We build automated warehouses for grocery distributors and need a driverless, laser-guided pallet stacker for our fleets. It carries Euro pallets between the floor and transfer stations up to 1 m high, without a driver, among people on foot. We expect to order 150 a year. This is a middle-priced machine: the purchase price counts, but a stopped truck costs the warehouse more.

The truck enters each pallet from its 800 mm end. The stations are open underneath to a height of 150 mm. Some zones are chilled. The charging docks are already in place, and their contacts meet the truck's nose 750 mm above the floor. During long shifts, one person must be able to swap the battery without a crane.

| Target or limit | Value |
|---|---|
| Rated load | 1,200 kg, centred 600 mm from the fork heel |
| Lift | 1,200 mm |
| Lifting speed, full load | at least 120 mm/s |
| Travel speed | at least 1.3 m/s |
| Pallet | EN 13698-1: openings 100 mm high, from 72.5 to 300 mm off the middle |
| Gap between neighbouring pallets | 50 mm |
| Width, length, height | at most 1,100 x 2,400 x 3,200 mm |
| Turning on the spot | within a radius of 1,700 mm |
| Own mass with battery | at most 1,400 kg |
| Supply and drive motors | 48 V, 6 kW in all |
| Navigation reflectors on site | 2.7 to 3.0 m above the floor |
| Floor | slopes to 2%, steps to 2 mm |
| Air | 0 to 30 °C |
| Battery swap | push of at most 150 N |
| Life | 20,000 hours, 400,000 lifts at full load |
| Safety | ISO 3691-4; no single failure in the lift may drop the load |

# The design

## What the load asks for

The payload weighs 1,200 x 9.81 = 11.8 kN. At 600 mm from the heel it bends each fork with 5.9 x 0.6 = 3.5 kN m. I allow 1.5 kN for the carriage, so the lift must raise 13.3 kN. Laden, the truck weighs about 2,550 kg. A 2% slope plus 2% rolling resistance takes 2,550 x 9.81 x 0.04 = 1,000 N.

## Standing, lifting and turning

| Choice | Taken | Rejected, and why |
|---|---|---|
| Support | legs under the forks | Counterweight: with wheels 150 mm behind the heel, the load tips with 8.8 kN m. A 1,400 kg truck with its centre 500 mm behind them holds 6.9. Legs beside the pallet: the gap is only 50 mm. |
| Lift | hanging ball screw | Chain on an 80 mm sprocket: 13.3 kN x 0.04 = 530 N m at 36 rpm, against 47 N m at 450 rpm for the screw, so it needs a far larger reducer. |
| Steering | one driven, steered wheel in the nose | Two fixed driven wheels there: the truck turns about them, and the fork tips sweep 1,885 mm. |

The load centre lies 1,450 mm behind the nose and the bogies at 1,485, so the load stays inside the wheelbase and no counterweight is needed. With the wheel steered across, the truck turns about the middle of the bogies and its nose sweeps 1,500 mm.

The 3,200 mm height allows a fixed, single-stage mast, 1,935 mm high. A hoop carries the navigation laser above it, with the laser's head 2,800 to 2,860 mm up, among the reflectors.

## Fork and leg in one pallet opening

Each fork is 1,200 mm long and ends flush with the pallet's far end: at 1,250 mm it would reach 50 mm past it and use up the gap to the next pallet. It is 170 mm wide with its top at 90 mm, which leaves 18.5 mm beside the pallet's centre block. It is an inverted channel of 12 mm plate over a leg 130 mm wide, with 8 mm free on each side and 5.5 mm above. The load rollers, 85 mm in diameter, reach into a window in the deck.

At the heel, deck and bevelled cheeks give a second moment of area of 1.25 million mm⁴. The deck sees 3.5 kN m x 19.1 / I = 54 MPa and the cheeks' lower edge 138 MPa. Both run unbroken through the carriage plate, so no butt weld carries this moment. The pull crowds over the cheeks, though, and I estimate 180 to 190 MPa at the toe of the heel fillet. That weld has a 10 mm leg and a ground toe.

Four rollers on two rocking bogies share about 15 kN, or 380 kg each against a rating of 700.

## A screw that can't push the forks down

| Axis | Needed | Available |
|---|---|---|
| Lift | 13.3 kN | 9.1 N m x 7 x 0.88, on a 20 mm lead at 0.9: 15.8 kN |
| Traction | 1,000 N x 0.125 = 125 N m | 8 x 26 x 0.92 = 190 N m |
| Steering, standing | 0.7 x 6 kN x 0.08 / 4 = 84 N m | 1.27 x 50 x 4 x 0.9 = 228 N m |

The screw hangs in two taper roller bearings, in a head that swings on trunnions, so it lines up with its nut. The carriage only rests on the nut, through a spherical seat. If the forks land on something, the nut runs on alone for up to 60 mm, and a switch stops the lift.

A bronze safety nut takes over if the balls are lost. The load drives the screw back with 13.3 kN x 0.02 x 0.9 / 2π = 38 N m. An 80 N m brake sits on the screw itself, so it still holds if a gearbox key or the worm gear fails.

The carriage runs on four combined rollers in rolled mast channels. Over their 280 mm spacing the payload gives 11.8 x 0.744 / 0.28 = 31 kN, or 16 kN a roller. The carriage's own weight adds about 1 kN to each.

## Keeping the drive wheel on the floor

Two castors steady the nose. Rigid castors could lift the drive wheel off an uneven floor, and separately sprung ones would let the truck roll. So both arms are pinned to one 40 mm bar: they yield together, 3.7 mm either way, but not against each other. Each spring, pressed 8 mm at 215 N/mm, gives 1.7 kN, or 2.2 kN at its castor.

## Pieces and processes for 150 a year

This volume suits cut plate and simple tooling.

| Pieces | Material | Process | What it asks of the shape |
|---|---|---|---|
| Chassis, legs, carriage, forks | S355 | laser-cut, welded | flat plates; precise seats bored after welding |
| Mast uprights | S355 | sawn rolled channel | shims at the legs |
| Skirts, guards, roof | S235 | laser-cut, rolled or folded | one thickness, 4 mm |
| Hoop | S235 tube | bent, sawn, welded | mitred corners |
| Thrust housing | ductile iron | sand-cast, machined | draft, round bores |
| Front covers | ABS | vacuum-formed, routed | open shells, rounded edges |
| Steering gears, trunnions, axles | 42CrMo4 | turned; gears hobbed | ground seats |
| Electrical panel | aluminium | laser-cut | flat, tapped |
| Contact block | acetal | milled | worked from one face |

Bought in: motors, gearboxes, ball screw with its nuts, screw brake, slewing bearing, wheels, castors, battery, scanners, laser and controls.

## Power, cables and people

The 48 V, 160 Ah battery stands across the body on five rollers and leaves by either side. Two contactors in series cut the drives. Four safety scanners look out at the body's corners. A safety controller reads them, the stop buttons, speed, steering angle and fork height.

The drive unit's cables hang free for over 500 mm under a clamp on the steering axis, so 90° of lock twists them by at most 180° a metre. The carriage is fed through an energy chain beside the mast. Laser and lamp cables run inside the hoop.

## Building it and getting back in

The welded chassis first gets bogies, castors and front scanners. The drive unit enters by the nose and drops through the deck; the mast follows. Carriage, screw and head are built as one unit and lowered into the mast. Then come gearbox, battery, panel, lift motor, hoop and covers.

For service, the nose post unscrews to let the drive unit out. With hoop, camera and height sensor off, the mast caps and stop lugs unbolt, so carriage and screw lift out when a roller needs changing.

Two lifting eyes of 12 mm plate are welded to the bulkhead's upper corners, as the floor plate alone gives a hold only to a toe jack. Under a spreader beam each eye carries 1,400 x 9.81 / 2 = 6.9 kN. With the forks down, I estimate that the truck hangs with its nose 3 to 4° low. Each site gets four stands, 400 mm high: two go under the webs at the nose, two under the legs. Nobody reaches under the truck before it rests on them, and the slings stay on.

## Check against the brief

| Target | Verdict |
|---|---|
| 1,200 kg at 600 mm | lift force met, 15.8 against 13.3 kN; mast rollers to be confirmed at about 17 kN each |
| Lift 1,200 mm | met, with 60 mm of run-out above |
| Stations open to 150 mm, dock contacts at 750 mm | met: legs and rollers are 85 mm high; the contacts are centred at 750 mm |
| Lifting speed | met: 3,150 / 7 x 20 mm = 150 mm/s |
| Travel speed | met: 1.5 m/s; 0.3 m/s with forks over 300 mm high |
| Pallet openings | met: forks span 522 mm, 90 mm high |
| 50 mm gaps | met beside the pallet and at its far end, where the 1,200 mm forks end flush |
| Size | met: 956 x 2,061 x 2,860 mm |
| Turning radius | met: 1,500 mm |
| Mass | about 1,350 kg from the pieces, against 1,230 first estimated; to be weighed with what steps 1 to 3 below add |
| 48 V, 6 kW | met: 2.5 + 3.0 + 0.4 = 5.9 kW |
| Reflectors | met: the laser's head is 2,800 to 2,860 mm up, within 2.7 to 3.0 m |
| Floor | torque met on 2%; steps and stability on a cross slope to be tested |
| 0 to 30 °C | covers can move; electrics to be tested |
| Battery swap | about 80 N estimated on the level; a 2% slope adds 270 x 9.81 x 0.02 = 53 N, which makes 133 N against 150; to be tested |
| Life | missed at the heel weld: I estimate 420,000 lifts at worst, only 5% over the target and without the safety factor it needs (step 2 below); the rest to be tested; ball screw and upper screw bearing still to be confirmed |
| ISO 3691-4 | to be tested |
| No single failure drops the load | missed: nut, keys, worm gear and motor brake are backed up, but the screw, its lock nut and the head are single (step 1 below) |
| Cost | not costed; made and bought pieces have to be priced at 150 a year before release |

The undoubled screw is lightly loaded: 13.3 kN on the 38 mm core under its lock nut is 12 MPa.

The weakest point is sideways stability. With a full load raised and 50 mm off centre, I estimate that the inner leg lifts at 1.0 to 1.2 m/s². The controller holds sideways acceleration under 1 m/s², and a raised load to 0.3 m/s, where a steady turn gives under 0.1 m/s². A 2% cross slope adds 0.2 m/s². This needs a tilt test. The heel weld's margin is thin. There are no jack pockets. To reach the stands, a toe jack under the floor plate would have to lift the nose by 400 - 20 = 380 mm, which tilts the truck by about 15° on its bogies. So where there is no hoist, nobody works under the truck until step 3 below is done.

The model that follows doesn't have these changes yet, and all three hold up its release:

1. Give the carriage a catch that grips the mast uprights if it sinks faster than the lift can lower it. Its grip has to be worked out and tested, and its mass has to fit into the 50 kg still free, together with the steel that steps 2 and 3 add.
2. Strengthen the forks at the heel until the weld has the safety factor usual where a break drops a load. The plate thickness has to be worked out, and may cost room beside the pallet's blocks.
3. Weld jacking points to the chassis, for sites without a hoist. Their place has to be worked out, so that the truck can't tip between the jacks and its wheels.

design.py (build123d, millimetres) builds the pieces and their assembly, and ends with product, the parts list, where each made piece names the folder of its shop programs. Its other words: bodies: what moves as one, the first standing still; joins: how the copies of a body hold; joints: a tree, each at 0 in the pose drawn; stops: copies that meet at the end of a range; couples: gears, screws, belts and cables; rolls: how it runs on the floor; springs: their two ends; cables: drawn only; order: each copy with the way it comes from, and how far; show: about six seconds of the product at work; along: threaded on before the wire is fixed; carries: the load of its use; yearly: how many are made in a year; spec: the ratings, loads, sizes and flows of such a product; drives: what moves each axis; tools: tool points with their payload; unit: two parts of one bought reducer or screw. Part 1 of 6:

FILE: design.py
"""Laser-guided pallet stacker on support legs: 1200 kg at 600 mm, screw lift of 1200 mm, one steered drive wheel."""

import functools
import math
from typing import NamedTuple

from build123d import *


def tan(degrees):
    return math.tan(math.radians(degrees))


def sin(degrees):
    return math.sin(math.radians(degrees))


def cos(degrees):
    return math.cos(math.radians(degrees))


# The truck's datum is on the floor under the middle of the nose, with y toward the forks.
# Plates and shells are dimensioned from it; turned and bought parts from their own axis.

# ---- Stock
SHEET, STRIP, PLATE, THICK, HEAVY = 2, 4, 8, 12, 20
BEND_R, LEAD_IN = 4, 0.5

# ---- Body
HALF, LENGTH, HEIGHT = 430, 610, 1900
NOSE_HALF, CORNER_R = 215, 80
NOSE_TOP, TOP_SLOPE = 1688, 28
GUARD_Z, SLOT_LOW, SLOT_HIGH, SKIRT_TOP = 20, 120, 155, 350
GUARD_MID = (GUARD_Z + SLOT_LOW) / 2
INNER = HALF - STRIP
BAY_HALF = INNER - PLATE
BACK = LENGTH - PLATE
DECK_Z = 345
DECK_UNDER = DECK_Z - THICK
FLOOR_Z = GUARD_Z + THICK
ROOF_Y, ROOF_UNDER, ROOF_LIP = 404, HEIGHT - STRIP, 1865
ROOF_GAP = 2  # between each lip and its side frame, for the weldment's tolerance and both coats
FRAME_Y, SKIRT_END, GUARD_END = 280, 326, 400
DOOR_Y, DOOR_TOP = SKIRT_END + 2, 1350
BAY_Y, BAY_DEPTH, BAY_TOP = 466, 226, 1270  # the battery's way in
DOOR_HOOK_Z, DOOR_HOOK_SLOT = 1295, (120, 40)  # each door hangs in a slot over it
HATCH_HALF, HATCH_SCREW_X, HATCH_OPENING = 140, 122, 105
BULGE_X, BULGE_Y, BULGE_R = 478, 425, 40
CHAMFER_LENGTH = (HALF - NOSE_HALF) / sin(45)
CORNER_RUN = CORNER_R * tan(22.5)
SCANNER_HATCH_FROM, SCANNER_HATCH_TOP, NOTCH_TOP = 195, 280, 195
POST_HALF, POST_DEPTH, POST_TOP, POST_FOOT_HALF = 128, 30, 1465, 110  # closes the covers' window round the contacts
ISOLATOR_Z = 1450
EYE_LOW, EYE_KNEE, EYE_TOP, EYE_END, EYE_AT, EYE_D = 1770, 1828, 1888, LENGTH + 65, (LENGTH + 38, 1853), 22  # for 2 t shackles

# ---- Covers and console
COVER_WALL, COVER_SHEET, COVER_EDGE_R = 3, 6, 12
COVER_FACE = STRIP - COVER_WALL
COVER_LOW, COVER_REAR, COVER_END, COVER_CORNER_R, SEAM = SKIRT_TOP + 2, 318, ROOF_Y - 2, 50, 3
COVER_HOLE = 11  # the covers float 1.5 round their collars, as ABS shrinks in a cold store
SCREW_SLOT = 24
VENT_AT, VENT_R, VENT_HEIGHTS, VENT_SLOT, VENT_PITCH = 134, 58, (495, 1462), 5, 12
FILTER_D, FILTER_RING_D, FILTER_LIP_D, FILTER_RING_T = 148, 160, 142, 10
HANDLE_HEIGHTS, HANDLE_W, HANDLE_H = (655, 1300), 100, 34
CONSOLE_LOW, CONSOLE_KNEE, CONSOLE_LEAN, CONSOLE_GAP = 1380, 1480, 30, 2.5
CONSOLE_TIP, CONSOLE_WAIST, CONSOLE_HALF, CONSOLE_TAPER = 70, 97, 125, 150
BUTTON_D = 22.3  # IEC 60947-5-1 panel hole
CONTACT_Z, CONTACT_T, COPPER_T = 750, 10, 5
NUT_POCKET, STUD_WASHER_T, THIN_NUT_H = (13, 3.5), 1.6, 3
POWER_LUG, PILOT_LUG = (17, 3, 12, 17, 22), (12, 1, 5, 13, 12)  # palm: width, thickness; barrel: diameter, offset, length
CONTACT_WINDOW, CONTACT_GROOVE, DOCK_SENSOR_AT = (236, 156), (130, 8, 3), (-82, 58)
LONG_STRIP, SHORT_STRIP, STRIP_W = (180, 58, 24), (124, 25, 55), 22  # length, screws from the middle, height from the middle

# ---- Legs and bogies
TRACK = 176
LEG_HALF, LEG_BAR, LEG_H, LEG_END = 65, 15, 60, 1618  # the forks nest over the legs with 8 a side
ROLLER_D, ROLLER_W, ROLLER_PITCH, BOGIE_Y = 85, 70, 58, 1485
AXLE_Z = ROLLER_D / 2
LEG_LOW, LEG_TOP = AXLE_Z - LEG_H / 2, AXLE_Z + LEG_H / 2
LEG_GAP = LEG_HALF - LEG_BAR
LEG_NOTCH_Y, LEG_NOTCH = 1345, (40, 8)
CONDUIT_D, CONDUIT_WALL = 10, 2
INNER_BAR_TOP = LEG_TOP - CONDUIT_D
OUTER_BAR_X = TRACK + LEG_GAP
LEG_BOX_END = BOGIE_Y - 107
GUSSET_TOP, GUSSET_TOE = 400, 790
AXLE_D, AXLE_SHOULDER, AXLE_PLAY, BUSH_D, SHIM_T = 20, 25, 0.04, 23, 2
PIN_GROOVE_D, PIN_GROOVE_W, PIN_GROOVE_AT = 17, 7, LEG_GAP + LEG_BAR / 2  # takes the set screw's tip
BEARING_D, BEARING_W = 47, 14  # 6204
RING_PRESS, CUP_PRESS = 0.014, 0.035  # outer rings sit in M7 seats, the taper bearings' cups in P7
ROCKER_X = ROLLER_W / 2 + SHIM_T
ROCKER_HALF, TAIL_LENGTH, TAIL_HALF, BOGIE_SWING = 25, 122, 9.5, 4

# ---- Drive unit
DRIVE_Y, WHEEL_D, WHEEL_W = 180, 250, 80
WELL_D = 290
MODULE, RING_TEETH, PINION_TEETH, BACKLASH, ROOT_R = 3, 88, 22, 0.2, 1.2
PINION_X = MODULE * (RING_TEETH + PINION_TEETH) / 2
GEAR_W, PINION_W, PINION_BORE, PINION_KEY = 24, 28, 25, (8, 7)
NECK_D, SLEW_PARTING, SLEW_D, SLEW_H, SLEW_STEP = 180, 224, 280, 30, 3
SLEW_PILOT_D, SLEW_PILOT_H = 232, 5
GEAR_Z = DECK_Z - SLEW_H - SLEW_STEP - GEAR_W
PINION_Z = GEAR_Z + (GEAR_W - PINION_W) / 2
DRIVE_PLATE_TOP = DECK_Z + HEAVY
PINION_KEYWAY = PINION_BORE / 2 + 3.3  # DIN 6885
STEER_PILOT_D, DOWEL_D = 60, 16
DOWEL_SEAT, DOWEL_HOLE, DOWEL_SLOT = DOWEL_D - 0.03, DOWEL_D + 0.1, 22  # tight in the deck; the drive plate has one hole and one slot
ENCODER_H, ENCODER_SHAFT_D, ENCODER_FLAT, ENCODER_GEAR_W, ENCODER_HUB_D, ENCODER_HUB_H = 85, 12, 5, 10, 30, 14
SCANNER_X, SCANNER_Y, SCANNER_D, SCANNER_TOP = 356, 232, 94, 253
REAR_SCANNER_X, REAR_SCANNER_Y = 432, 560
PILLAR_D, PILLAR_BORE, PILLAR_H = 16, 8, DECK_UNDER - SCANNER_TOP

# ---- Linked castors
# Their arms are pinned to one bar. Together they give way to the floor, so the drive wheel keeps its load; against roll they are rigid.
CASTOR_X, CASTOR_Y, CASTOR_D, CASTOR_W, CASTOR_TRAIL, CASTOR_WELL = 330, 385, 100, 50, 28, 168
CASTOR_H, CASTOR_PLATE, CASTOR_PLATE_T, CASTOR_RACE = 140, (100, 85), 6, 18
CASTOR_SHIMS = 2  # one comes out for each 2 mm that the drive tyre wears
CASTOR_ARM_W, CASTOR_ARM_H, CASTOR_ARM_L, CASTOR_ARM_TAIL = 100, 60, 232, 35
LINK_Y, LINK_Z, LINK_D, LINK_HALF = 540, CASTOR_H + CASTOR_SHIMS * SHEET + CASTOR_ARM_H / 2, 40, CASTOR_X + CASTOR_ARM_W / 2
LINK_WAY_D, LINK_PIN_D, LINK_PIN_PITCH = 46, 12, 50
FLANGE_PITCH, FLANGE_W, FLANGE_T, LINK_BEARING_W = 143.5, 101.5, 14, 54  # two-bolt flange bearing unit 40
SPRING_D, SPRING_BORE, SPRING_FREE, SPRING_FITTED, SPRING_RATE = 50, 25, 115, 107, 215  # ISO 10243 heavy: 1.7 kN, which is 2.2 at the castor
SPRING_LEVER, SPRING_POCKET = 200, (52, 4)
SPRING_Z = LINK_Z + CASTOR_ARM_H / 2 - SPRING_POCKET[1]
STEM_D, STEM_GAP = 24, 5  # the arm rises to the spring post's stem, and drops as far to the head of a shoulder screw
STEM_Z = SPRING_Z + STEM_GAP
DROOP_D, DROOP_L, DROOP_THREAD, DROOP_HOLE, DROOP_RECESS = 12, 40, 10, 15, 22
CASTOR_SWING = round(math.degrees(STEM_GAP / (SPRING_LEVER + STEM_D / 2)), 2)

# ---- Mast and lift
MAST_HALF, CHANNEL_FLANGE, CHANNEL_WALL, MAST_TOP = 225, 60, 22, 1935
MAST_TRACK = 108.4  # of the rolled profile for combined rollers of 107.7; it varies by 0.5 either way
CHANNEL_DEPTH = MAST_TRACK + 2 * CHANNEL_WALL
MAST_BACK = LENGTH + HEAVY
MAST_Y = MAST_BACK + CHANNEL_DEPTH / 2
MAST_INNER, MAST_REAR = MAST_HALF - CHANNEL_FLANGE, MAST_BACK + CHANNEL_DEPTH
MAST_SHIM = OUTER_BAR_X - MAST_HALF  # chosen to suit the welded legs
TIE_HEIGHTS, TIE_SCREW_X, MID_TIE_HALF = (430, 1440, 1840), 128, 290
CABLE_SLOT_X, CABLE_SLOT_Z, CABLE_SLOT = 320, 1820, (104, 34)
STROKE, LEAD, WORM_RATIO = 1200, 20, 7
RUN_OUT = 60  # past either end of the stroke: above to the buffers, below by the nut leaving the carriage
HEAD_Z, TRUNNION_Z, TRUNNION_D, TRUNNION_DEPTH, TRUNNION_PRESS = 2015, 1988, 40, 50, 0.04
TRUNNION_COLLAR_D, TRUNNION_ROOT_R, JOURNAL_ROOT_R, TRUNNION_MOUTH = 50, 2, 0.8, 2.5  # the seat's chamfer clears the root
TRUNNION_BUSH_D, TRUNNION_FLOAT = 44, 1  # the head swings and slides in its bushes, and so lines up with the nut
HOUSING_D, HOUSING_DISC, HOUSING_FLAT, BOSS_D, HOUSING_H = 270, 55, 120, 140, 100
SCREW_BRAKE_H, BRAKE_GRIP, BRAKE_PILOT_H, BRAKE_KEY = 68, 58, 3, (14, 9, 36)  # the boss's lower end is a brake on the screw itself
SEAL_D, SEAL_W, SEAL_SEAT = 72, 8, 12  # the brake's pilot enters the same bore
THRUST_D, THRUST_BORE, THRUST_W, CUP_W = 68, 40, 19, 14.5  # 32008
UPPER_SEAT, LOWER_SEAT, HOUSING_BORE, SPIGOT_D = 20, 36, 61, 130  # the lock nut stands free for a hook spanner, and the seal runs below the screw's chamfer
BLOCK_T, BLOCK_L, BLOCK_H = 40, 120, 65
BLOCK_Z = MAST_TOP + HEAVY
WORM_X, WORM_Z, WORM_R, MOTOR_FACE, MOTOR_D, MOTOR_L = 110, 183, 27, 165, 185, 314
MOTOR_SHAFT_D, MOTOR_SHAFT_L, MOTOR_KEY_Z = 24, 50, -28  # IEC frame 90
SCREW_D, SCREW_LOW, SCREW_THREAD_TOP, BALL_D = 50, 90, 1830, 6.35
NUT_D, NUT_FLANGE_D, NUT_FLANGE_T = 75, 110, 16
SAFETY_NUT_D, SAFETY_NUT_L, SAFETY_FLANGE_T = 72, 60, 12
BUFFER_X, BUFFER_H, BUFFER_STUD = 148, 20, 8
SWITCH_X, SWITCH_Y, SWITCH_Z, SWITCH_D, SWITCH_L, SWITCH_GAP = 236, 795, 300, 12, 50, 3
GUIDE_X, GUIDE_W, GUIDE_DEPTH, GUIDE_LOW, GUIDE_TOP = -320, 50, 45, 410, 1680
GUIDE_HEIGHTS, GUIDE_WINDOW, SPACER_W, SPACER_L, SPACER_H = (480, 1040, 1600), (20, 50), 30, 35, 56
GUIDE_Y = LENGTH + SPACER_L

# ---- Carriage and forks: a Euro pallet (EN 13698-1) has openings 100 high, from 72.5 to 300 off its middle
HEEL_Y, FORK_LENGTH, FORK_HALF, FORK_TOP, FORK_LOW = 850, 1200, 85, 90, 22
TIP_Y = HEEL_Y + FORK_LENGTH
TAPER_Y, TAPER_ANGLE, TIP_LOW = 1830, 5, 56
FORK_UNDER = FORK_TOP - THICK
CHEEK_R = 36
CHEEK_BEVEL, CHEEK_BEVEL_ANGLE, CHEEK_BEVEL_END = 7, 30, LEG_END + 50  # leads the fork over its leg
SKID_Y, SKID_LOW, SKID_R = 1720, 10, 15
CARRIAGE_BACK, CARRIAGE_HALF, CARRIAGE_TOP = HEEL_Y - HEAVY, 310, 505
ARM_X, ARM_BACK, BRIDGE_Z, BRIDGE_T = 138, 648, 290, 25
SEAT_D, SEAT_H, SEAT_SPHERE, SEAT_DEPTH, SEAT_WAY, SEAT_PRESS = 115, 25, 105, 10, 90, 0.07  # spherical plain bearing GAC 75 F
SEAT_LEAD_IN = 1  # on the bridge's bore and on the ring
BRIDGE_UNDER = BRIDGE_Z - BRIDGE_T
CARRIER_TOP, CARRIER_BORE = BRIDGE_UNDER + SEAT_DEPTH - SEAT_H, NUT_D + 0.1
GUIDE_PIN_X, GUIDE_PIN_D, GUIDE_PIN_HOLE, GUIDE_PIN_THREAD = 80, 16, 17, 12
GUIDE_PIN_L = BRIDGE_Z + RUN_OUT - CARRIER_TOP
LUG_Z = CARRIAGE_TOP + STROKE + RUN_OUT + BUFFER_H
MAST_ROLLER_HEIGHTS, MAST_ROLLER_D, ROLLER_PILOT = (165, 445), 107.7, 40
UPSTAND_Y, DECK_TAIL_Y = CARRIAGE_BACK - 70, CARRIAGE_BACK - 30  # cheeks and decks run on through the plate
SWITCH_FREE = 20  # each deck's outer corner is cut back, to pass the lower limit switch at over three times its range
CONDUIT_X = TRACK - FORK_HALF + THICK + CONDUIT_D / 2
DECK_SLOT_X, DECK_SLOT_Y, DECK_SLOT = 22, 1800, (40, 10)  # wide enough for the laser in this plate
WINDOW_Z, CHAIN_Z, CABLE_Y, FORK_WAY_X = 350, 356, 795, 118
ANCHOR_X, ANCHOR_Y = GUIDE_X + 7, 808
WIRE_X, WIRE_Y, WIRE_Z = 282, 665, 130
PALLET_SENSOR_X, PALLET_SENSOR_Z = -178, 272
RANGE_SENSOR_X, RANGE_SENSOR_Z = -355, 85
CAMERA_Y, CAMERA_Z, CAMERA_TILT = 765, 2135, 30
SENSOR_D, PHOTOCELL_D = 18, 12  # M18 x 1 and M12 x 1 barrels

# ---- Hoop
HOOP_Y, HOOP_X, HOOP_TOP = 535, 396, 2470
TUBE_W, TUBE_DEPTH, TUBE_WALL, TUBE_R = 50, 80, 3, 6
HOOP_STRAIGHT, HOOP_R, HOOP_LEAN = 150, 2500, 7
BEAM_Z = HOOP_TOP - TUBE_W / 2
ARC_END_X, ARC_END_Z = HOOP_X - HOOP_R * (1 - cos(HOOP_LEAN)), HEIGHT + HOOP_STRAIGHT + HOOP_R * sin(HOOP_LEAN)
BEAM_HALF = ARC_END_X - (BEAM_Z - ARC_END_Z) * tan(HOOP_LEAN)
MITRE = (90 - HOOP_LEAN) / 2
HOOP_TAIL = (BEAM_Z - ARC_END_Z) / cos(HOOP_LEAN) + 30
LIGHT_X, ANTENNA_X, LOOP_DEPTH = 193, 112, 85
LIGHT_STEM, BEAM_WAY_D = 14, 40  # a socket reaches the lights' nuts through the cable ways under them
LASER_TUBE_D, LASER_TUBE_WALL, LASER_TUBE_H, LASER_DISC_D = 76.1, 3.2, 120, 164
FLANGE_Z = HOOP_TOP + LASER_TUBE_H
LASER_Z = 2632
TIER_H, LIGHT_D, LIGHT_BASE_H = 52, 60, 95

# ---- Electrics
PANEL_Y, PANEL_T, PANEL_HALF = 329, 5, 400
RAIL_HEIGHTS, RAIL_H = (820, 1740), 50
BATTERY_HALF, BATTERY_DEPTH, BATTERY_H, BATTERY_BASE = 372, 210, 800, 20
BED_HALF, BED_END, BED_H, BED_FLARE, BED_FLARE_ANGLE = BATTERY_DEPTH / 2 + 3, 414, 60, 40, 7
BED_ROLLER_D, BED_SPINDLE, BED_SLOT, BED_PITCH, BED_AXLE_Z = 32, 11, 13, 165, DECK_Z + 20
BED_TOP = BED_AXLE_Z + BED_ROLLER_D / 2
CONNECTOR_X, CONNECTOR_Z, CONNECTOR_L, CONNECTOR_T = -220, 1290, 80, 40
FAN_SIZE, FAN_T, FAN_BACK, FAN_PITCH = 120, 25, 35, 105
BOARD_W, BOARD_H, BOARD_T, STANDOFF_H = 170, 80, 1.6, 10
BOARD_HOLES = [(x, sy * (BOARD_H / 2 - 5)) for x in (-80, -27, 27, 80) for sy in (-1, 1)]
BOARD_SUPPLY, BOARD_INPUTS = (-64, 26), (0, 24)
BOARD_OUTPUTS = {"left amber": (-62, -28), "green": (-44, -28), "red": (-9, -28), "sounder": (9, -28), "right amber": (44, -28), "fans": (62, -28)}
PORT_X, PORT_HEIGHTS = 350, (1260, 1640)
STOP_X, STOP_Z, STOP_BOX_DEPTH, STOP_BOX_SIDE = 378, 1445, 46, 64
PORT_D, DECK_WAY_D, CABLE_WAY_D, ROOF_WAY = 56, 40, 22, (56, 28)
CLAMP_Z, CLAMP_HALF = 1240, 45  # the drive's cables hang free for over 500 under it: 180 degrees a metre at full lock
SLACK_BOW, SLACK_Z = 50, 920  # they are clamped with this bow, which gives them the length for both locks
SCANNER_WAY, SENSOR_WAYS, SPARE_WAY, BRAKE_WAY = (290, 300), [(285, 1610), (285, 1745)], (90, 740), (-100, 1635)
POWER_D, PHASE_D, SIGNAL_D, LEAD_D, CHAIN_D = 11, 10, 6, 4, 24  # 35 and 25 mm2, multi-core of up to 12, lead of up to 4 cores, energy chain
CLAMP_WAYS = [(-12, -12, PHASE_D), (-12, 0, PHASE_D), (-12, 12, PHASE_D), (2, -8, SIGNAL_D), (2, 8, SIGNAL_D), (14, 0, LEAD_D)]  # from the steering axis

# ---- Fasteners
PITCH = {3: 0.5, 4: 0.7, 5: 0.8, 6: 1, 8: 1.25, 10: 1.5, 12: 1.75, 16: 2}
CLEARANCE = {3: 3.4, 4: 4.5, 5: 5.5, 6: 6.6, 8: 9, 10: 11, 12: 13.5, 16: 17.5}
CAP_HEAD = {3: 5.5, 4: 7, 5: 8.5, 6: 10, 8: 13, 10: 16, 12: 18, 16: 24}
BUTTON_HEAD = {5: 9.5, 6: 10.5, 8: 14}
SUNK_HEAD_D = 13.4  # ISO 10642 M6
CLINCH_HOLE = 8.7  # self-clinching nut M6
COLLAR_D, COLLAR_HOLE, COLLAR_T, WASHER_T = 8, 8.3, 1, 1  # collars keep screws from crushing plastics
HEXAGON = {4: (7, 2.8, 3.2), 5: (8, 3.5, 4.7), 6: (10, 4, 5.2), 8: (13, 5.3, 6.8), 10: (16, 6.4, 8.4), 12: (18, 7.5, 10.8)}  # across flats, head, nut
CAP, DOME, SUNK, HEX, GRUB, STUD = "ISO4762", "ISO7380", "ISO10642", "ISO4017", "ISO4026", "ROD"

UP, DOWN, RIGHT, LEFT, FRONT, REAR = (0, 0, 1), (0, 0, -1), (1, 0, 0), (-1, 0, 0), (0, -1, 0), (0, 1, 0)
SIDES = (1, -1)
ON_BASE = (Align.CENTER, Align.CENTER, Align.MIN)
HANGING = (Align.CENTER, Align.CENTER, Align.MAX)
BEHIND = Rot(180, 0, 0)


class Screws(NamedTuple):
    """Like screws of one joint. Each place is the face under the head, with the shank toward -z."""

    name: str
    standard: str
    d: int
    length: int
    places: list


def facing(way, *points):
    return [Plane(point, z_dir=way).location for point in points]


def way_of(place):
    return Plane(place).z_dir


def other_side(place):
    p, z = place.position, way_of(place)
    return Plane((-p.X, p.Y, p.Z), z_dir=(-z.X, z.Y, z.Z)).location


def both_sides(places):
    return places + [other_side(place) for place in places]


def circle_of(count, pitch_d, start=0, z=0):
    return [Pos(pitch_d / 2 * cos(start + 360 * k / count), pitch_d / 2 * sin(start + 360 * k / count), z) for k in range(count)]


def corners_of(width, height, z=0):
    return [Pos(sx * width / 2, sy * height / 2, z) for sx in SIDES for sy in SIDES]


def on(places, *spots):
    return [place * spot for place in places for spot in spots]


def behind(places, grip):
    """Where a nut lies on each screw."""
    return on(places, Pos(0, 0, -grip) * BEHIND)


def turned_over(z):
    """Where the left copy of a piece lies that is symmetric about the height z."""
    return Pos(0, 0, 2 * z) * Rot(0, 180, 0)


def level(z):
    return Plane.XY.offset(z)


def across(y):
    return Plane.XZ.offset(-y)


def along(x):
    return Plane.YZ.offset(x)


# ---- Faces of the body, and where the units sit
CHAMFER = Plane((NOSE_HALF, 0, 0), x_dir=(1, 1, 0), z_dir=(1, -1, 0))
TOP = Plane((0, 0, NOSE_TOP), x_dir=RIGHT, z_dir=(0, -sin(TOP_SLOPE), cos(TOP_SLOPE)))
DESK = Plane((0, STRIP - SHEET, CONSOLE_KNEE), x_dir=RIGHT, z_dir=(0, -cos(CONSOLE_LEAN), sin(CONSOLE_LEAN)))
CHEEK = Plane((CONSOLE_HALF, 0, CONSOLE_KNEE), z_dir=(-1, -tan(8), tan(7)))
CHAMFERS = [CHAMFER.location, turned_over(0) * CHAMFER.location]
DRIVE = Pos(0, DRIVE_Y, 0)
WHEEL = DRIVE * Pos(0, 0, WHEEL_D / 2) * Rot(0, 90, 0)
STEER_MOTOR = DRIVE * Pos(PINION_X, 0, DRIVE_PLATE_TOP)
PINION = DRIVE * Pos(PINION_X, 0, PINION_Z) * Rot(0, 0, 180 / PINION_TEETH)
STEER_ENCODER = DRIVE * Pos(-PINION_X, 0, DRIVE_PLATE_TOP)
ENCODER_GEAR = DRIVE * Pos(-PINION_X, 0, GEAR_Z + (GEAR_W - ENCODER_GEAR_W) / 2) * Rot(0, 0, 180 / PINION_TEETH)
HEAD = Pos(0, MAST_Y, HEAD_Z)
LIFT_MOTOR = HEAD * Pos(WORM_X, -MOTOR_FACE, WORM_Z) * Rot(90, 0, 0)
CARRIER = Pos(0, MAST_Y, CARRIER_TOP)
BALL_NUT = CARRIER * Pos(0, 0, -HEAVY) * Rot(0, 180, 0)
SAFETY_NUT = BALL_NUT * Pos(0, 0, NUT_FLANGE_T)
SCREW_BRAKE = HEAD * Pos(0, 0, -HOUSING_H)
GUIDE_PINS = on([CARRIER], *[Pos(s * GUIDE_PIN_X) for s in SIDES])
LASER = Pos(0, HOOP_Y, LASER_Z)
CONTACT = across(STRIP).location * Pos(0, CONTACT_Z)
CRADLE = TOP.location * Pos(-238, 255) * Rot(0, 0, 15)
PENDANT, PENDANT_STOP = CRADLE * Pos(0, 0, SHEET), Pos(-78, 32, 42)
CAMERA = Pos(-MAST_HALF, CAMERA_Y, CAMERA_Z) * Rot(-CAMERA_TILT, 0, 0)
DRAW_WIRE = Plane((262, MAST_BACK, TIE_HEIGHTS[1]), x_dir=LEFT, z_dir=REAR).location
JUNCTION_BOX = across(CARRIAGE_BACK).location * Pos(62, WINDOW_Z)
ISOLATOR = Plane((-INNER, BAY_Y, ISOLATOR_Z), x_dir=FRONT, z_dir=LEFT).location
BATTERY = Pos(0, BAY_Y, BED_TOP)
BAY_SIDES = [Pos(0, BAY_Y) * Rot(0, 0, angle) for angle in (0, 180)]
BED_ROLLERS = [across(BAY_Y).location * Pos(k * BED_PITCH, BED_AXLE_Z) for k in range(-2, 3)]
CONNECTOR = across(BACK).location * Pos(CONNECTOR_X, CONNECTOR_Z)
FORKS = [Pos(s * TRACK) for s in SIDES]
FORK_DECKS = on([Pos(), turned_over(FORK_TOP - THICK / 2)], FORKS[0])
CONDUITS = both_sides(facing(REAR, (CONDUIT_X, DECK_TAIL_Y, FORK_UNDER - CONDUIT_D / 2)))
BOGIES = [Pos(s * TRACK, BOGIE_Y, AXLE_Z) for s in SIDES]
ROLLERS = on(BOGIES, *[Pos(0, s * ROLLER_PITCH) * Rot(0, 90, 0) for s in SIDES])
ROLLER_BEARINGS = on(ROLLERS, Pos(0, 0, ROLLER_W / 2 - BEARING_W), Pos(0, 0, -ROLLER_W / 2))
ROCKERS = on(BOGIES, Pos(ROCKER_X), Pos(-ROCKER_X - THICK))
CASTORS = [Pos(s * CASTOR_X, CASTOR_Y, CASTOR_H) for s in SIDES]
CASTOR_AXLE = Pos(0, CASTOR_TRAIL, CASTOR_D / 2 - CASTOR_H) * Rot(0, 90, 0)
CASTOR_SPRINGS = [Pos(s * CASTOR_X, LINK_Y - SPRING_LEVER, SPRING_Z) for s in SIDES]
SPRING_POSTS = on(CASTOR_SPRINGS, Pos(0, 0, STEM_GAP))
LINK = Pos(0, LINK_Y, LINK_Z)
CASTOR_ARMS = [LINK * Pos(s * CASTOR_X) for s in SIDES]
LINK_PIN_HOLES = [Pos(s * LINK_PIN_PITCH / 2) for s in SIDES]
LINK_PINS = on(CASTOR_ARMS, *LINK_PIN_HOLES)
LINK_BEARINGS = [LINK * Plane((s * OUTER_BAR_X, 0, 0), x_dir=FRONT, z_dir=(-s, 0, 0)).location for s in SIDES]
SCANNERS = [Pos(s * SCANNER_X, SCANNER_Y, SCANNER_TOP) * Rot(0, 0, -90 + s * 67.5) for s in SIDES]
REAR_SCANNERS = [Pos(s * REAR_SCANNER_X, REAR_SCANNER_Y, FLOOR_Z) for s in SIDES]
MAST_ROLLERS = [Pos(s * (ARM_X + HEAVY), MAST_Y, z) * Rot(0, s * 90, 0) for s in SIDES for z in MAST_ROLLER_HEIGHTS]
BLOCKS = [Pos(0, MAST_Y, BLOCK_Z) * Rot(0, 0, turn) * Pos(MAST_INNER + BLOCK_T / 2) for turn in (0, 180)]
LIGHTS = [Pos(s * LIGHT_X, HOOP_Y, HOOP_TOP) for s in SIDES]
ANTENNAS = [Pos(s * ANTENNA_X, HOOP_Y, HOOP_TOP) for s in SIDES]
STOP_BOXES = [Pos(0, 0, STOP_Z) * Rot(0, turn, 0) * Pos(STOP_X, LENGTH) for turn in (0, 180)]
FANS = [chamfer_face * Pos(VENT_AT, s * VENT_HEIGHTS[1], -FAN_BACK) for s, chamfer_face in zip(SIDES, CHAMFERS)]
FILTERS = [chamfer_face * Pos(VENT_AT, s * VENT_HEIGHTS[0], -STRIP) for s, chamfer_face in zip(SIDES, CHAMFERS)]
HANDLES = [chamfer_face * Pos(VENT_AT, s * z, -COVER_FACE) for s, chamfer_face in zip(SIDES, CHAMFERS) for z in HANDLE_HEIGHTS]
LOWER_BUFFERS = both_sides(facing(UP, (BUFFER_X, MAST_Y, LEG_TOP)))
UPPER_BUFFERS = both_sides(facing(DOWN, (BUFFER_X, MAST_Y, LUG_Z)))
SWITCH_RISES = (0, STROKE + HEAVY)  # the flag reaches one switch a run-out above the bottom of the stroke, the other at its top
LIMIT_SWITCHES = facing(REAR, *[(SWITCH_X, SWITCH_Y, SWITCH_Z + rise) for rise in SWITCH_RISES])
LIFT_OFF_SWITCH = facing(DOWN, (-62, MAST_Y + 45, CARRIER_TOP + SWITCH_GAP))[0]
DOCK_SENSOR = CONTACT * Pos(*DOCK_SENSOR_AT, CONTACT_T + 4)
RANGE_SENSOR = Plane((RANGE_SENSOR_X, CARRIAGE_BACK, RANGE_SENSOR_Z), x_dir=LEFT, z_dir=REAR).location
PHOTOCELLS = both_sides(facing(REAR, (TRACK, TIP_Y, (TIP_LOW + FORK_UNDER) / 2)))
PALLET_SENSOR = facing(REAR, (PALLET_SENSOR_X, HEEL_Y, PALLET_SENSOR_Z))[0]
STOP_BUTTON, SOCKET = DESK.location * Pos(0, 92), DESK.location * Pos(0, 250)
RESET_BUTTON, START_BUTTON, *KEY_SWITCHES = [DESK.location * Pos(-93 + 62 * k, 178) for k in range(4)]
DESK_FITTINGS = [STOP_BUTTON, SOCKET, RESET_BUTTON, START_BUTTON, *KEY_SWITCHES]
LONG_STRIPS, SHORT_STRIPS = ([CONTACT * Pos(0, s * size[2], CONTACT_T) for s in SIDES] for size in (LONG_STRIP, SHORT_STRIP))
BEAM_WAYS = both_sides(facing(DOWN, (LIGHT_X, 0, HOOP_TOP - TUBE_W)))
DECK_WAYS = both_sides(facing(UP, (*SCANNER_WAY, DECK_Z)))
BULKHEAD_WAYS = facing(FRONT, *[(x, BACK, z) for x, z in ((STOP_X + 6, STOP_Z), (-STOP_X - 6, STOP_Z), *SENSOR_WAYS, SPARE_WAY, BRAKE_WAY)])
BRIDGE_WAYS = both_sides(facing(UP, (FORK_WAY_X, CABLE_Y, BRIDGE_Z)))
BRIDGE_JIG_HOLES = both_sides(facing(UP, (115, MAST_Y, BRIDGE_Z)))
ARM_WAY = facing(LEFT, (-ARM_X - HEAVY, CABLE_Y, WINDOW_Z))[0]
CABLE_SLOTS = [Plane((s * CABLE_SLOT_X, MAST_BACK, CABLE_SLOT_Z), x_dir=RIGHT, z_dir=REAR).location for s in SIDES]
ROOF_WAYS = [Plane((s * (HOOP_X - 5), HOOP_Y, ROOF_UNDER - THICK), x_dir=REAR, z_dir=DOWN).location for s in SIDES]
PORTS = both_sides(facing(FRONT, *[(PORT_X, PANEL_Y, z) for z in PORT_HEIGHTS]))
DOWELS = both_sides(facing(UP, (200, DRIVE_Y + 62, DECK_UNDER)))
GUIDE_SPACERS = [Pos(GUIDE_X, LENGTH + SPACER_L / 2, z) for z in GUIDE_HEIGHTS]


def on_panel(x, z):
    return across(PANEL_Y).location * Pos(x, z)


class Unit(NamedTuple):
    """A bought unit on the electrical panel."""

    width: int
    height: int
    depth: int
    terminals: int
    places: list


UNITS = {
    "Inverter": Unit(200, 150, 75, 7, [on_panel(-190, 950), on_panel(190, 950)]),
    "Steering drive": Unit(150, 100, 50, 5, [on_panel(250, 1160)]),
    "Contactor": Unit(80, 70, 80, 3, [on_panel(x, 1140) for x in (-160, -60, 90)]),
    "Precharge fuse": Unit(70, 30, 30, 2, [on_panel(-140, 1068)]),
    "Precharge relay": Unit(70, 30, 40, 3, [on_panel(-60, 1068)]),
    "Precharge resistor": Unit(70, 30, 30, 2, [on_panel(20, 1068)]),
    "Main fuse": Unit(110, 40, 40, 2, [on_panel(-264, 1140)]),
    "Converter fuse": Unit(70, 30, 30, 2, [on_panel(-250, 1215), on_panel(100, 1215)]),
    "Supply diodes": Unit(70, 30, 30, 3, [on_panel(-67, 1290)]),
    "Battery guard": Unit(110, 50, 40, 5, [on_panel(-200, 1395)]),
    "Steering fuse": Unit(70, 30, 30, 2, [on_panel(150, 1068)]),
    "Converter": Unit(180, 100, 50, 3, [on_panel(-200, 1310)]),
    "Fuse block": Unit(100, 40, 40, 5, [on_panel(-135, 1220)]),
    "Brake module": Unit(130, 90, 50, 5, [on_panel(40, 1330)]),
    "Safety controller": Unit(200, 100, 70, 26, [on_panel(-150, 1480)]),
    "Vehicle computer": Unit(230, 140, 60, 14, [on_panel(130, 1480)]),
    "Radio": Unit(130, 90, 40, 3, [on_panel(180, 1650)]),
}
UNIT_FOOT = 4
BOARD = on_panel(200, 1310) * Pos(0, 0, STANDOFF_H)


def unit_holes(name):
    width, height = UNITS[name][:2]
    return corners_of(width - 14, height - 20, UNIT_FOOT) if height > 120 else [Pos(s * (width / 2 - 7), 0, UNIT_FOOT) for s in SIDES]


def unit_terminals(name):
    unit = UNITS[name]
    rows = (-14, 14) if unit.terminals > 10 else (0,)
    count = unit.terminals // len(rows)
    return [Pos((unit.width - 32) * ((k + 0.5) / count - 0.5), y, unit.depth) for y in rows for k in range(count)]


# ---- Screws that show
DOOR_SCREWS = Screws("Door screw", DOME, 6, 10, both_sides(facing(RIGHT, *[(INNER + SHEET, y, z) for y in (342, 592) for z in (190, 760, 1330)])))
HATCH_SCREWS = Screws("Hatch screw", DOME, 6, 10, both_sides(facing(FRONT, *[(HATCH_SCREW_X, -SHEET, z) for z in (GUARD_MID, 180, 322)])))
CORNER_SCREWS = Screws("Corner screw", DOME, 6, 10, both_sides([CHAMFER.location * Pos(SCANNER_HATCH_FROM + 13, z, SHEET) for z in (175, 260)] + facing(RIGHT, *[(HALF + SHEET, 306, z) for z in (175, 260)])))
GUARD_SCREWS = Screws("Guard screw", DOME, 6, 12, both_sides([place for dz in (-25, 25) for place in facing(RIGHT, (HALF + STRIP, 345, GUARD_MID + dz)) + facing(REAR, (335, LENGTH + STRIP, GUARD_MID + dz))]))
COVER_SCREWS = Screws("Cover screw", DOME, 6, 12, both_sides(facing(FRONT, *[(40, COVER_FACE - COLLAR_T, z) for z in (412, 866, 1318)]) + facing(RIGHT, *[(HALF - COVER_FACE + COLLAR_T, 298, z) for z in (500, 1105, 1710)])))
DESK_SCREWS = Screws("Desk screw", DOME, 6, 10, both_sides(facing(FRONT, (40, STRIP - SHEET, CONSOLE_LOW + 27))))
CONSOLE_SCREWS = Screws("Console screw", DOME, 6, 16, both_sides(facing(UP, (80, ROOF_Y + 18, HEIGHT + SHEET))))
HOOK_SCREWS = Screws("Hook screw", DOME, 5, 12, [TOP.location * Pos(s * 28, 246, SHEET) for s in SIDES])
CRADLE_SCREWS = Screws("Cradle screw", DOME, 5, 12, [CRADLE * Pos(s * 55, 82, SHEET) for s in SIDES])
CONTACT_SCREWS = Screws("Contact screw", DOME, 6, 20, [CONTACT * Pos(s * 76, 0, CONTACT_T + COLLAR_T) for s in SIDES])
STRIP_SCREWS = Screws("Strip screw", SUNK, 6, 30, [strip * Pos(s * size[1], 0, COPPER_T) for strips, size in ((LONG_STRIPS, LONG_STRIP), (SHORT_STRIPS, SHORT_STRIP)) for strip in strips for s in SIDES])
ROOF_SCREWS = Screws("Roof screw", DOME, 8, 16, both_sides(facing(UP, *[(HOOP_X, HOOP_Y + s * 55, HEIGHT) for s in SIDES], (240, 580, HEIGHT))))
FOOT_SCREWS = Screws("Foot screw", CAP, 16, 35, both_sides(facing(RIGHT, *[(TRACK + LEG_HALF, y, z) for y, z in ((662, 320), (662, 220), (662, 120), (738, 120))])))  # grade 10.9
TIE_SCREWS = Screws("Tie screw", CAP, 16, 25, both_sides(facing(FRONT, *[(TIE_SCREW_X, BACK, z) for z in TIE_HEIGHTS])))
BLOCK_HOLES = [Pos(0, s * 42, BLOCK_H) for s in SIDES]
BLOCK_SCREWS = Screws("Block screw", CAP, 12, 80, on(BLOCKS, *BLOCK_HOLES))
CAP_SCREWS = Screws("Mast cap screw", CAP, 10, 40, both_sides(facing(UP, *[(MAST_HALF - CHANNEL_WALL / 2, MAST_Y + s * 45, BLOCK_Z) for s in SIDES])))
GEARBOX_HOLES = circle_of(4, 230, 45, 15)
GEARBOX_SCREWS = Screws("Gearbox screw", HEX, 12, 35, on([HEAD], *GEARBOX_HOLES))
MOTOR_HOLES = [spot * Rot(180, 0, 0) for spot in circle_of(4, 165, 45, -15)]  # IEC B5 flange, 200
MOTOR_SCREWS = Screws("Motor screw", HEX, 10, 30, on([LIFT_MOTOR], *MOTOR_HOLES))
LEVEL_HOLES = circle_of(3, 140, -90)
LEVEL_STUDS = Screws("Level stud", STUD, 8, 60, on([LASER * Pos(0, 0, 9)], *LEVEL_HOLES))
BRACKET_SCREWS = Screws("Bracket screw", CAP, 8, 20, facing(LEFT, *[(-MAST_HALF - PLATE, 735, z) for z in (1860, 1910)]))
CAMERA_HOLES = [Pos(-PLATE, 0, s * 45) * Rot(0, -90, 0) for s in SIDES]
CAMERA_SCREWS = Screws("Camera screw", CAP, 6, 16, on([CAMERA], *CAMERA_HOLES))
GUIDE_SCREWS = Screws("Guide screw", DOME, 6, 45, facing(REAR, *[(GUIDE_X, GUIDE_Y + SHEET, z) for z in GUIDE_HEIGHTS]))
BULKHEAD_SCREWS = Screws("Bulkhead screw", DOME, 6, 10, facing(REAR, (65, LENGTH, 1745), (65, LENGTH, 1700), (-65, LENGTH, 1700)))
ISOLATOR_HOLES = [Pos(s * 55, 0, 6) for s in SIDES]
ISOLATOR_SCREWS = Screws("Isolator screw", DOME, 5, 12, on([ISOLATOR], *ISOLATOR_HOLES))

# ---- Screws inside
AXLE_GRUB_HOLES = [Pos(THICK / 2, s * ROLLER_PITCH, (AXLE_D - AXLE_PLAY) / 2 + 12) for s in SIDES]
AXLE_GRUBS = Screws("Axle set screw", GRUB, 6, 12, on(ROCKERS, *AXLE_GRUB_HOLES))
PIN_GRUBS = Screws("Pin set screw", GRUB, 6, 10, both_sides(facing(UP, (TRACK - PIN_GROOVE_AT, BOGIE_Y, AXLE_Z + PIN_GROOVE_D / 2 + 10))))
LUG_SCREWS = Screws("Stop lug screw", CAP, 10, 55, both_sides(facing(LEFT, *[(2 * BUFFER_X - MAST_INNER, MAST_Y + s * (CHANNEL_DEPTH - CHANNEL_WALL) / 2, LUG_Z + HEAVY / 2) for s in SIDES])))
POST_SCREWS = Screws("Post screw", CAP, 8, 16, both_sides(facing(UP, (65, 24, DECK_Z + STRIP))))
CASTOR_HOLES = [spot * BEHIND for spot in corners_of(80, 60, -CASTOR_PLATE_T)]
CASTOR_SCREWS = Screws("Castor screw", CAP, 8, 25, on(CASTORS, *CASTOR_HOLES))
SPRING_POST_SCREWS = Screws("Spring post screw", CAP, 10, 30, on(CASTOR_SPRINGS, Pos(0, 0, DECK_Z - SPRING_Z)))
FLANGE_HOLES = [Pos(0, s * FLANGE_PITCH / 2, FLANGE_T) for s in SIDES]
LINK_BEARING_SCREWS = Screws("Link bearing screw", CAP, 12, 30, on(LINK_BEARINGS, *FLANGE_HOLES))
LINK_GRUB_HOLES = facing(RIGHT, ((LINK_D - AXLE_PLAY) / 2 + 8, 0, LINK_BEARING_W - 8))
LINK_GRUBS = Screws("Link set screw", GRUB, 8, 8, on(LINK_BEARINGS, *LINK_GRUB_HOLES))
DRIVE_SCREWS = Screws("Drive screw", CAP, 12, 35, both_sides(facing(UP, *[(200, DRIVE_Y + s * 105, DRIVE_PLATE_TOP) for s in SIDES])))
SLEW_HOLES = circle_of(6, 252, 30, DRIVE_PLATE_TOP)
SLEW_SCREWS = Screws("Slew screw", CAP, 10, 40, on([DRIVE], *SLEW_HOLES))
RING_HOLES = circle_of(8, 202, 22.5, DECK_Z - 1)
RING_SCREWS = Screws("Ring screw", CAP, 8, 70, on([DRIVE], *RING_HOLES))
STEER_HOLES = corners_of(70, 70, 10)
STEER_SCREWS = Screws("Steering screw", CAP, 8, 25, on([STEER_MOTOR], *STEER_HOLES))
ENCODER_SCREWS = Screws("Encoder screw", CAP, 8, 25, on([STEER_ENCODER], *STEER_HOLES))
ENCODER_GRUB_HOLES = facing(LEFT, (-ENCODER_HUB_D / 2, 0, -ENCODER_HUB_H / 2))
ENCODER_GRUB = Screws("Encoder set screw", GRUB, 5, 10, on([ENCODER_GEAR], *ENCODER_GRUB_HOLES))
PINION_SCREW = Screws("Pinion screw", CAP, 8, 20, [PINION * Rot(180, 0, 0) * Pos(0, 0, STRIP)])
WHEEL_HOLES = circle_of(5, 80, 0, 0)
WHEEL_SCREWS = Screws("Wheel screw", CAP, 12, 30, on([WHEEL], *WHEEL_HOLES))
SCANNER_HOLES = circle_of(3, 66, 0, PILLAR_H + THICK)
SCANNER_SCREWS = Screws("Scanner screw", CAP, 6, 100, on(SCANNERS, *SCANNER_HOLES))
REAR_SCANNER_HOLES = [Pos(0, s * 20, -THICK) * Rot(180, 0, 0) for s in SIDES]
REAR_SCANNER_SCREWS = Screws("Rear scanner screw", DOME, 6, 20, on(REAR_SCANNERS, *REAR_SCANNER_HOLES))
MAST_ROLLER_HOLES = [spot * Rot(180, 0, 0) for spot in circle_of(4, 80, 45, -HEAVY)]
ROLLER_SCREWS = Screws("Roller screw", CAP, 10, 30, on(MAST_ROLLERS, *MAST_ROLLER_HOLES))
NUT_HOLES = [Rot(0, 0, side + angle) * Pos(46.5, 0, SAFETY_FLANGE_T) for side in (0, 180) for angle in range(-45, 46, 30)]  # DIN 69051, pattern 2
NUT_SCREWS = Screws("Ball nut screw", CAP, 10, 45, on([SAFETY_NUT], *NUT_HOLES))
BRAKE_HOLES = [spot * BEHIND for spot in circle_of(6, 116, 0, -BRAKE_GRIP)]
BRAKE_SCREWS = Screws("Brake screw", CAP, 8, 70, on([SCREW_BRAKE], *BRAKE_HOLES))
BOX_HOLES = [Pos(s * 35, 62, 4) for s in SIDES]
BOX_SCREWS = Screws("Box screw", CAP, 6, 16, on([JUNCTION_BOX], *BOX_HOLES))
RANGE_HOLES = [Pos(s * 14, -s * 14, -STRIP) * BEHIND for s in SIDES]
RANGE_SCREWS = Screws("Range sensor screw", CAP, 4, 12, on([RANGE_SENSOR], *RANGE_HOLES))
RANGE_PLATE_SCREWS = Screws("Sensor plate screw", CAP, 6, 16, facing(FRONT, *[(15 - CARRIAGE_HALF, CARRIAGE_BACK - STRIP, RANGE_SENSOR_Z + s * 20) for s in SIDES]))
DRAW_WIRE_HOLES = [Pos(0, s * 45, 6) for s in SIDES]
DRAW_WIRE_SCREWS = Screws("Sensor screw", CAP, 6, 16, on([DRAW_WIRE], *DRAW_WIRE_HOLES))
LASER_HOLES = [Pos(s * 30, 0, -PLATE) * Rot(180, 0, 0) for s in SIDES]
LASER_SCREWS = Screws("Laser screw", CAP, 6, 16, on([LASER], *LASER_HOLES))
STOP_HOLES = [Pos(-12, -PLATE, s * 22) * Rot(90, 0, 0) for s in SIDES]
STOP_SCREWS = Screws("Stop box screw", CAP, 5, 16, on(STOP_BOXES, *STOP_HOLES))
BATTERY_HOLES = facing(RIGHT, *[(BATTERY_HALF + STRIP, s * 75, BED_TOP + BATTERY_BASE / 2) for s in SIDES])
BATTERY_SCREWS = Screws("Battery screw", CAP, 10, 20, on(BAY_SIDES, *BATTERY_HOLES))

TRAY_HOLES = on([BATTERY.inverse()], *BATTERY_SCREWS.places)
BATTERY_STOP_HOLES = facing(UP, *[(BATTERY_HALF + 26, s * 50, DECK_Z + STRIP) for s in SIDES])
BATTERY_STOP_SCREWS = Screws("Battery stop screw", CAP, 10, 16, on(BAY_SIDES, *BATTERY_STOP_HOLES))
CONNECTOR_HOLES = [Pos(s * 52, CONNECTOR_L / 2, STRIP) for s in SIDES]
CONNECTOR_SCREWS = Screws("Connector screw", CAP, 6, 12, on([CONNECTOR], *CONNECTOR_HOLES))
PANEL_SCREWS = Screws("Panel screw", CAP, 6, 12, facing(FRONT, *[(x, PANEL_Y, z) for x in (-375, -125, 125, 375) for z in RAIL_HEIGHTS]))
UNIT_SCREWS = Screws("Unit screw", CAP, 5, 10, [place for name in UNITS for place in on(UNITS[name].places, *unit_holes(name))])
FAN_HOLES = corners_of(FAN_PITCH, FAN_PITCH, FAN_T)
FAN_SCREWS = Screws("Fan screw", CAP, 4, 35, on(FANS, *FAN_HOLES))
FAN_FOOT_SCREWS = Screws("Fan bracket screw", CAP, 5, 8, both_sides(facing(FRONT, *[(375, PANEL_Y - SHEET, VENT_HEIGHTS[1] + s * 45) for s in SIDES])))
CLAMP_SCREWS = Screws("Cable bracket screw", CAP, 5, 10, both_sides(facing(FRONT, (28, PANEL_Y - STRIP, CLAMP_Z - 38))))
BOARD_SCREWS = Screws("Board screw", CAP, 3, 6, [BOARD * Pos(x, y, BOARD_T) for x, y in BOARD_HOLES])
SCREWS = [value for value in list(globals().values()) if isinstance(value, Screws)]

# ---- Nuts. The 4 mm sheets are too thin for an M6 thread, and have clinch nuts behind them.
SKIRT_NUTS = behind(HATCH_SCREWS.places[1:3] + CORNER_SCREWS.places[:4], SHEET + STRIP)
GUARD_NUTS = behind(HATCH_SCREWS.places[:1], SHEET + STRIP) + behind(GUARD_SCREWS.places[:4:2], 2 * STRIP)
POST_NUTS = both_sides(behind(COVER_SCREWS.places[:3], COLLAR_T + COVER_WALL + STRIP) + behind(DESK_SCREWS.places[:1], SHEET + STRIP) + behind(CONTACT_SCREWS.places[:1], COLLAR_T + CONTACT_T + STRIP))
CLINCHED = {"Right skirt-1": SKIRT_NUTS, "Left skirt-1": list(map(other_side, SKIRT_NUTS)), "Guard-1": GUARD_NUTS, "Guard-2": list(map(other_side, GUARD_NUTS)), "Nose post-1": POST_NUTS}
CLINCH_NUTS = [place for places in CLINCHED.values() for place in places]
# The charging current passes from metal to metal: one nut locks each brass screw to its strip, and the lug lies between two more.
WIRED_STUDS = [STRIP_SCREWS.places[k] for k in (0, 3, 7, 4)]
LUG_DEPTH = COPPER_T + CONTACT_T + STUD_WASHER_T + THIN_NUT_H
LUGS = [seat * Rot(0, 0, 180 if seat.position.X > 0 else 0) for seat in behind(WIRED_STUDS, LUG_DEPTH)]  # their barrels lie toward the middle
POWER_LUGS, PILOT_LUGS = LUGS[:2], LUGS[2:]
STRIP_NUTS = behind(STRIP_SCREWS.places, COPPER_T) + behind(STRIP_SCREWS.places, LUG_DEPTH - THIN_NUT_H) + on(POWER_LUGS, Pos(0, 0, POWER_LUG[1])) + on(PILOT_LUGS, Pos(0, 0, PILOT_LUG[1]))
SENSOR_NUTS = on(PHOTOCELLS, Pos(0, 0, -THICK)) + on(LIMIT_SWITCHES, Pos(0, 0, MAST_REAR - SWITCH_Y), Pos(0, 0, MAST_REAR + STRIP - SWITCH_Y) * BEHIND)
SENSOR_NUTS += on([LIFT_OFF_SWITCH], Pos(0, 0, CARRIER_TOP + SWITCH_GAP - BRIDGE_Z)) + on([CONTACT * Pos(*DOCK_SENSOR_AT)], BEHIND, Pos(0, 0, -STRIP))


# ---- Sketches and features that many pieces share
def profile(*corners):
    """A closed outline; a third number rounds that corner."""
    with BuildSketch() as sketch:
        Polygon(*[corner[:2] for corner in corners], align=None)
        for corner in corners:
            if len(corner) > 2:
                fillet(sketch.vertices().sort_by_distance((*corner[:2], 0))[0], corner[2])
    return sketch.sketch


def symmetric(*right_half):
    return profile(*right_half, *[(-corner[0], *corner[1:]) for corner in reversed(right_half)])


def panel(u0, u1, v0, v1, radius=0):
    return profile(*[(*corner, radius) if radius else corner for corner in ((u0, v0), (u1, v0), (u1, v1), (u0, v1))])


def bent(middle, radius, thickness):
    """Section of a sheet whose middle follows the points, with that inside radius at each bend."""
    with BuildLine() as line:
        FilletPolyline(*middle, radius=radius + thickness / 2)
    faces = [line.wire().offset_2d(thickness / 2, side=side, closed=False) for side in (Side.LEFT, Side.RIGHT)]
    ends = [Edge.make_line(*[min((face @ 0, face @ 1), key=lambda p: (p - Vector(end)).length) for face in faces]) for end in (middle[0], middle[-1])]
    return Face(Wire([*faces[0].edges(), *faces[1].edges(), *ends]))


def nose_corners(inset):
    """The two right-hand corners of the plan, so far inside the skirt's face."""
    shift = inset * tan(22.5)
    return [(NOSE_HALF - shift, inset, CORNER_R - inset), (HALF - inset, HALF - NOSE_HALF + shift, CORNER_R - inset)]


def nose_strip(end_y):
    middle = [(HATCH_OPENING, STRIP / 2), *[corner[:2] for corner in nose_corners(STRIP / 2)], (HALF - STRIP / 2, end_y)]
    return bent(middle, CORNER_R - STRIP, STRIP)


def on_chamfer(run, out):
    return tuple(CHAMFER.from_local_coords((run, 0, out)))[:2]


def drill(places, d, depth):
    with Locations(*places):
        Cylinder(d / 2, depth, align=HANGING, mode=Mode.SUBTRACT)


def through(places, d, reach):
    with Locations(*places):
        Cylinder(d / 2, 2 * reach, mode=Mode.SUBTRACT)


def clear(*joints):
    for screws in joints:
        drill(screws.places, CLEARANCE[screws.d], screws.length)


def tap(*joints, beyond=10):
    for screws in joints:
        drill(screws.places, screws.d, screws.length + beyond)


def tap_blind(*joints):
    for screws in joints:
        drill(screws.places, screws.d, screws.length + 2 * PITCH[screws.d])
        drill(screws.places, screws.d - PITCH[screws.d], screws.length + 5 * PITCH[screws.d])


def block(x, y, z, radius=0, mode=Mode.ADD):
    """A block between the limits in x, y and z, with its upright edges rounded."""
    extrude(level(z[0]) * panel(*x, *y, radius), z[1] - z[0], dir=UP, mode=mode)


def rod(place, d, start, end, mode=Mode.ADD):
    with Locations(place * Pos(0, 0, start)):
        Cylinder(d / 2, end - start, align=ON_BASE, mode=mode)


def turn(*corners, mode=Mode.ADD):
    """Revolves a half section, given as radius and height, about z."""
    revolve(Plane.XZ * profile(*corners), Axis.Z, mode=mode)


def gear_outline(teeth):
    """Involute spur teeth of 20 degrees, with a tooth on +x."""
    pitch_r = MODULE * teeth / 2
    base_r, tip_r, root_r = pitch_r * cos(20), pitch_r + MODULE, pitch_r - 1.25 * MODULE
    start_r = max(base_r, root_r)

    def half_angle(r):
        pressure = math.acos(min(base_r / r, 1))
        return (math.pi * MODULE - BACKLASH) / 4 / pitch_r + tan(20) - math.radians(20) - math.tan(pressure) + pressure

    def polar(r, angle):
        return Vector(r * math.cos(angle), r * math.sin(angle))

    radii, step, edges = [start_r + (tip_r - start_r) * k / 4 for k in range(5)], 2 * math.pi / teeth, []
    for middle in (k * step for k in range(teeth)):
        for side in SIDES:
            edges.append(Edge.make_spline([polar(r, middle + side * half_angle(r)) for r in radii]))
            if start_r > root_r:
                edges.append(Edge.make_line(*[polar(r, middle + side * half_angle(start_r)) for r in (root_r, start_r)]))
        edges.append(Edge.make_three_point_arc(*[polar(tip_r, middle + k * half_angle(tip_r)) for k in (-1, 0, 1)]))
        edges.append(Edge.make_three_point_arc(*[polar(root_r, middle + a) for a in (half_angle(start_r), step / 2, step - half_angle(start_r))]))
    outline = Face(Wire(edges))
    return outline.fillet_2d(ROOT_R, [corner for corner in outline.vertices() if Vector(corner).length < root_r + 0.01])


# ---- Chassis: one weldment of S355 plate
def make_floor_plate():
    with BuildPart() as part:
        with BuildSketch(level(GUARD_Z)):
            add(symmetric(*nose_corners(STRIP), (INNER, BULGE_Y + 8), (BULGE_X - 8, BULGE_Y + 52, 30), (BULGE_X - 8, BACK, 36)))
            for x, y, d in ((0, DRIVE_Y, WELL_D), *[(s * CASTOR_X, CASTOR_Y, CASTOR_WELL) for s in SIDES], *[(s * SCANNER_X, SCANNER_Y, SCANNER_D + 6) for s in SIDES]):
                with Locations((x, y)):
                    Circle(d / 2, mode=Mode.SUBTRACT)
            with Locations(*[(s * CASTOR_X, LINK_Y) for s in SIDES]):  # the castor arms go in from below
                add(panel(-CASTOR_ARM_W / 2 - 5, CASTOR_ARM_W / 2 + 5, -CASTOR_ARM_L - 5, CASTOR_ARM_TAIL + 5, 8), mode=Mode.SUBTRACT)
            add(panel(-160, 160, 390, 540, 30), mode=Mode.SUBTRACT)
            add(panel(-HATCH_OPENING, HATCH_OPENING, 0, DRIVE_Y), mode=Mode.SUBTRACT)  # the drive wheel rolls out through the nose hatches
        extrude(amount=THICK)
        clear(REAR_SCANNER_SCREWS)
    return part.part


def make_deck():
    with BuildPart() as part:
        with BuildSketch(level(DECK_UNDER)):
            add(symmetric(*nose_corners(STRIP), (INNER, FRAME_Y), (BAY_HALF, FRAME_Y), (BAY_HALF, BACK)))
            with Locations((0, DRIVE_Y)):
                Circle(WELL_D / 2, mode=Mode.SUBTRACT)
                with Locations(*[(s * (PINION_X - 20), 0) for s in SIDES]):
                    SlotCenterToCenter(40, 78, mode=Mode.SUBTRACT)
        extrude(amount=THICK)
        drill(DECK_WAYS, DECK_WAY_D, THICK)
        tap(DRIVE_SCREWS, BATTERY_STOP_SCREWS, POST_SCREWS)
        clear(SCANNER_SCREWS, SPRING_POST_SCREWS)
        through(DOWELS, DOWEL_SEAT, THICK)
    return part.part


def make_battery_rail():
    with BuildPart() as part:
        with BuildSketch(level(DECK_Z)):
            y, knee = BED_HALF + STRIP / 2, BED_END - BED_FLARE
            mouth = y + BED_FLARE * tan(BED_FLARE_ANGLE)
            add(bent([(-BED_END, mouth), (-knee, y), (knee, y), (BED_END, mouth)], BEND_R, STRIP))
        extrude(amount=BED_H)
        with BuildSketch(across(BED_HALF + STRIP)):  # the rollers' hexagon spindles drop into slots
            with Locations(*[(roller.position.X, BED_AXLE_Z - BED_SPINDLE / 2 + BED_H / 2) for roller in BED_ROLLERS]):
                RectangleRounded(BED_SLOT, BED_H, 2)
        extrude(amount=STRIP, mode=Mode.SUBTRACT)
    return part.part


def make_battery_stop():  # comes off when the changing trolley stands at that side
    with BuildPart() as part:
        with BuildSketch(Plane.XZ):
            x, z = BATTERY_HALF + STRIP / 2, DECK_Z + STRIP / 2
            add(bent([(BED_END, z), (x, z), (x, DECK_Z + BED_H)], BEND_R, STRIP))
        extrude(amount=BED_HALF - 8, both=True)
        drill(BATTERY_HOLES + BATTERY_STOP_HOLES, CLEARANCE[BATTERY_SCREWS.d], STRIP)
    return part.part


def make_web():
    with BuildPart() as part:
        with BuildSketch(along(OUTER_BAR_X)):
            add(panel(70, BACK, FLOOR_Z, DECK_UNDER))
            add(panel(0, 195, SLOT_LOW, SLOT_HIGH, 10), mode=Mode.SUBTRACT)  # the scanners' fields meet at the nose
            add(panel(310, 480, 150, 270, 40), mode=Mode.SUBTRACT)
            with Locations((LINK_Y, LINK_Z)):
                Circle(LINK_WAY_D / 2, mode=Mode.SUBTRACT)
        extrude(amount=HEAVY)
        tap(LINK_BEARING_SCREWS)
    return part.part
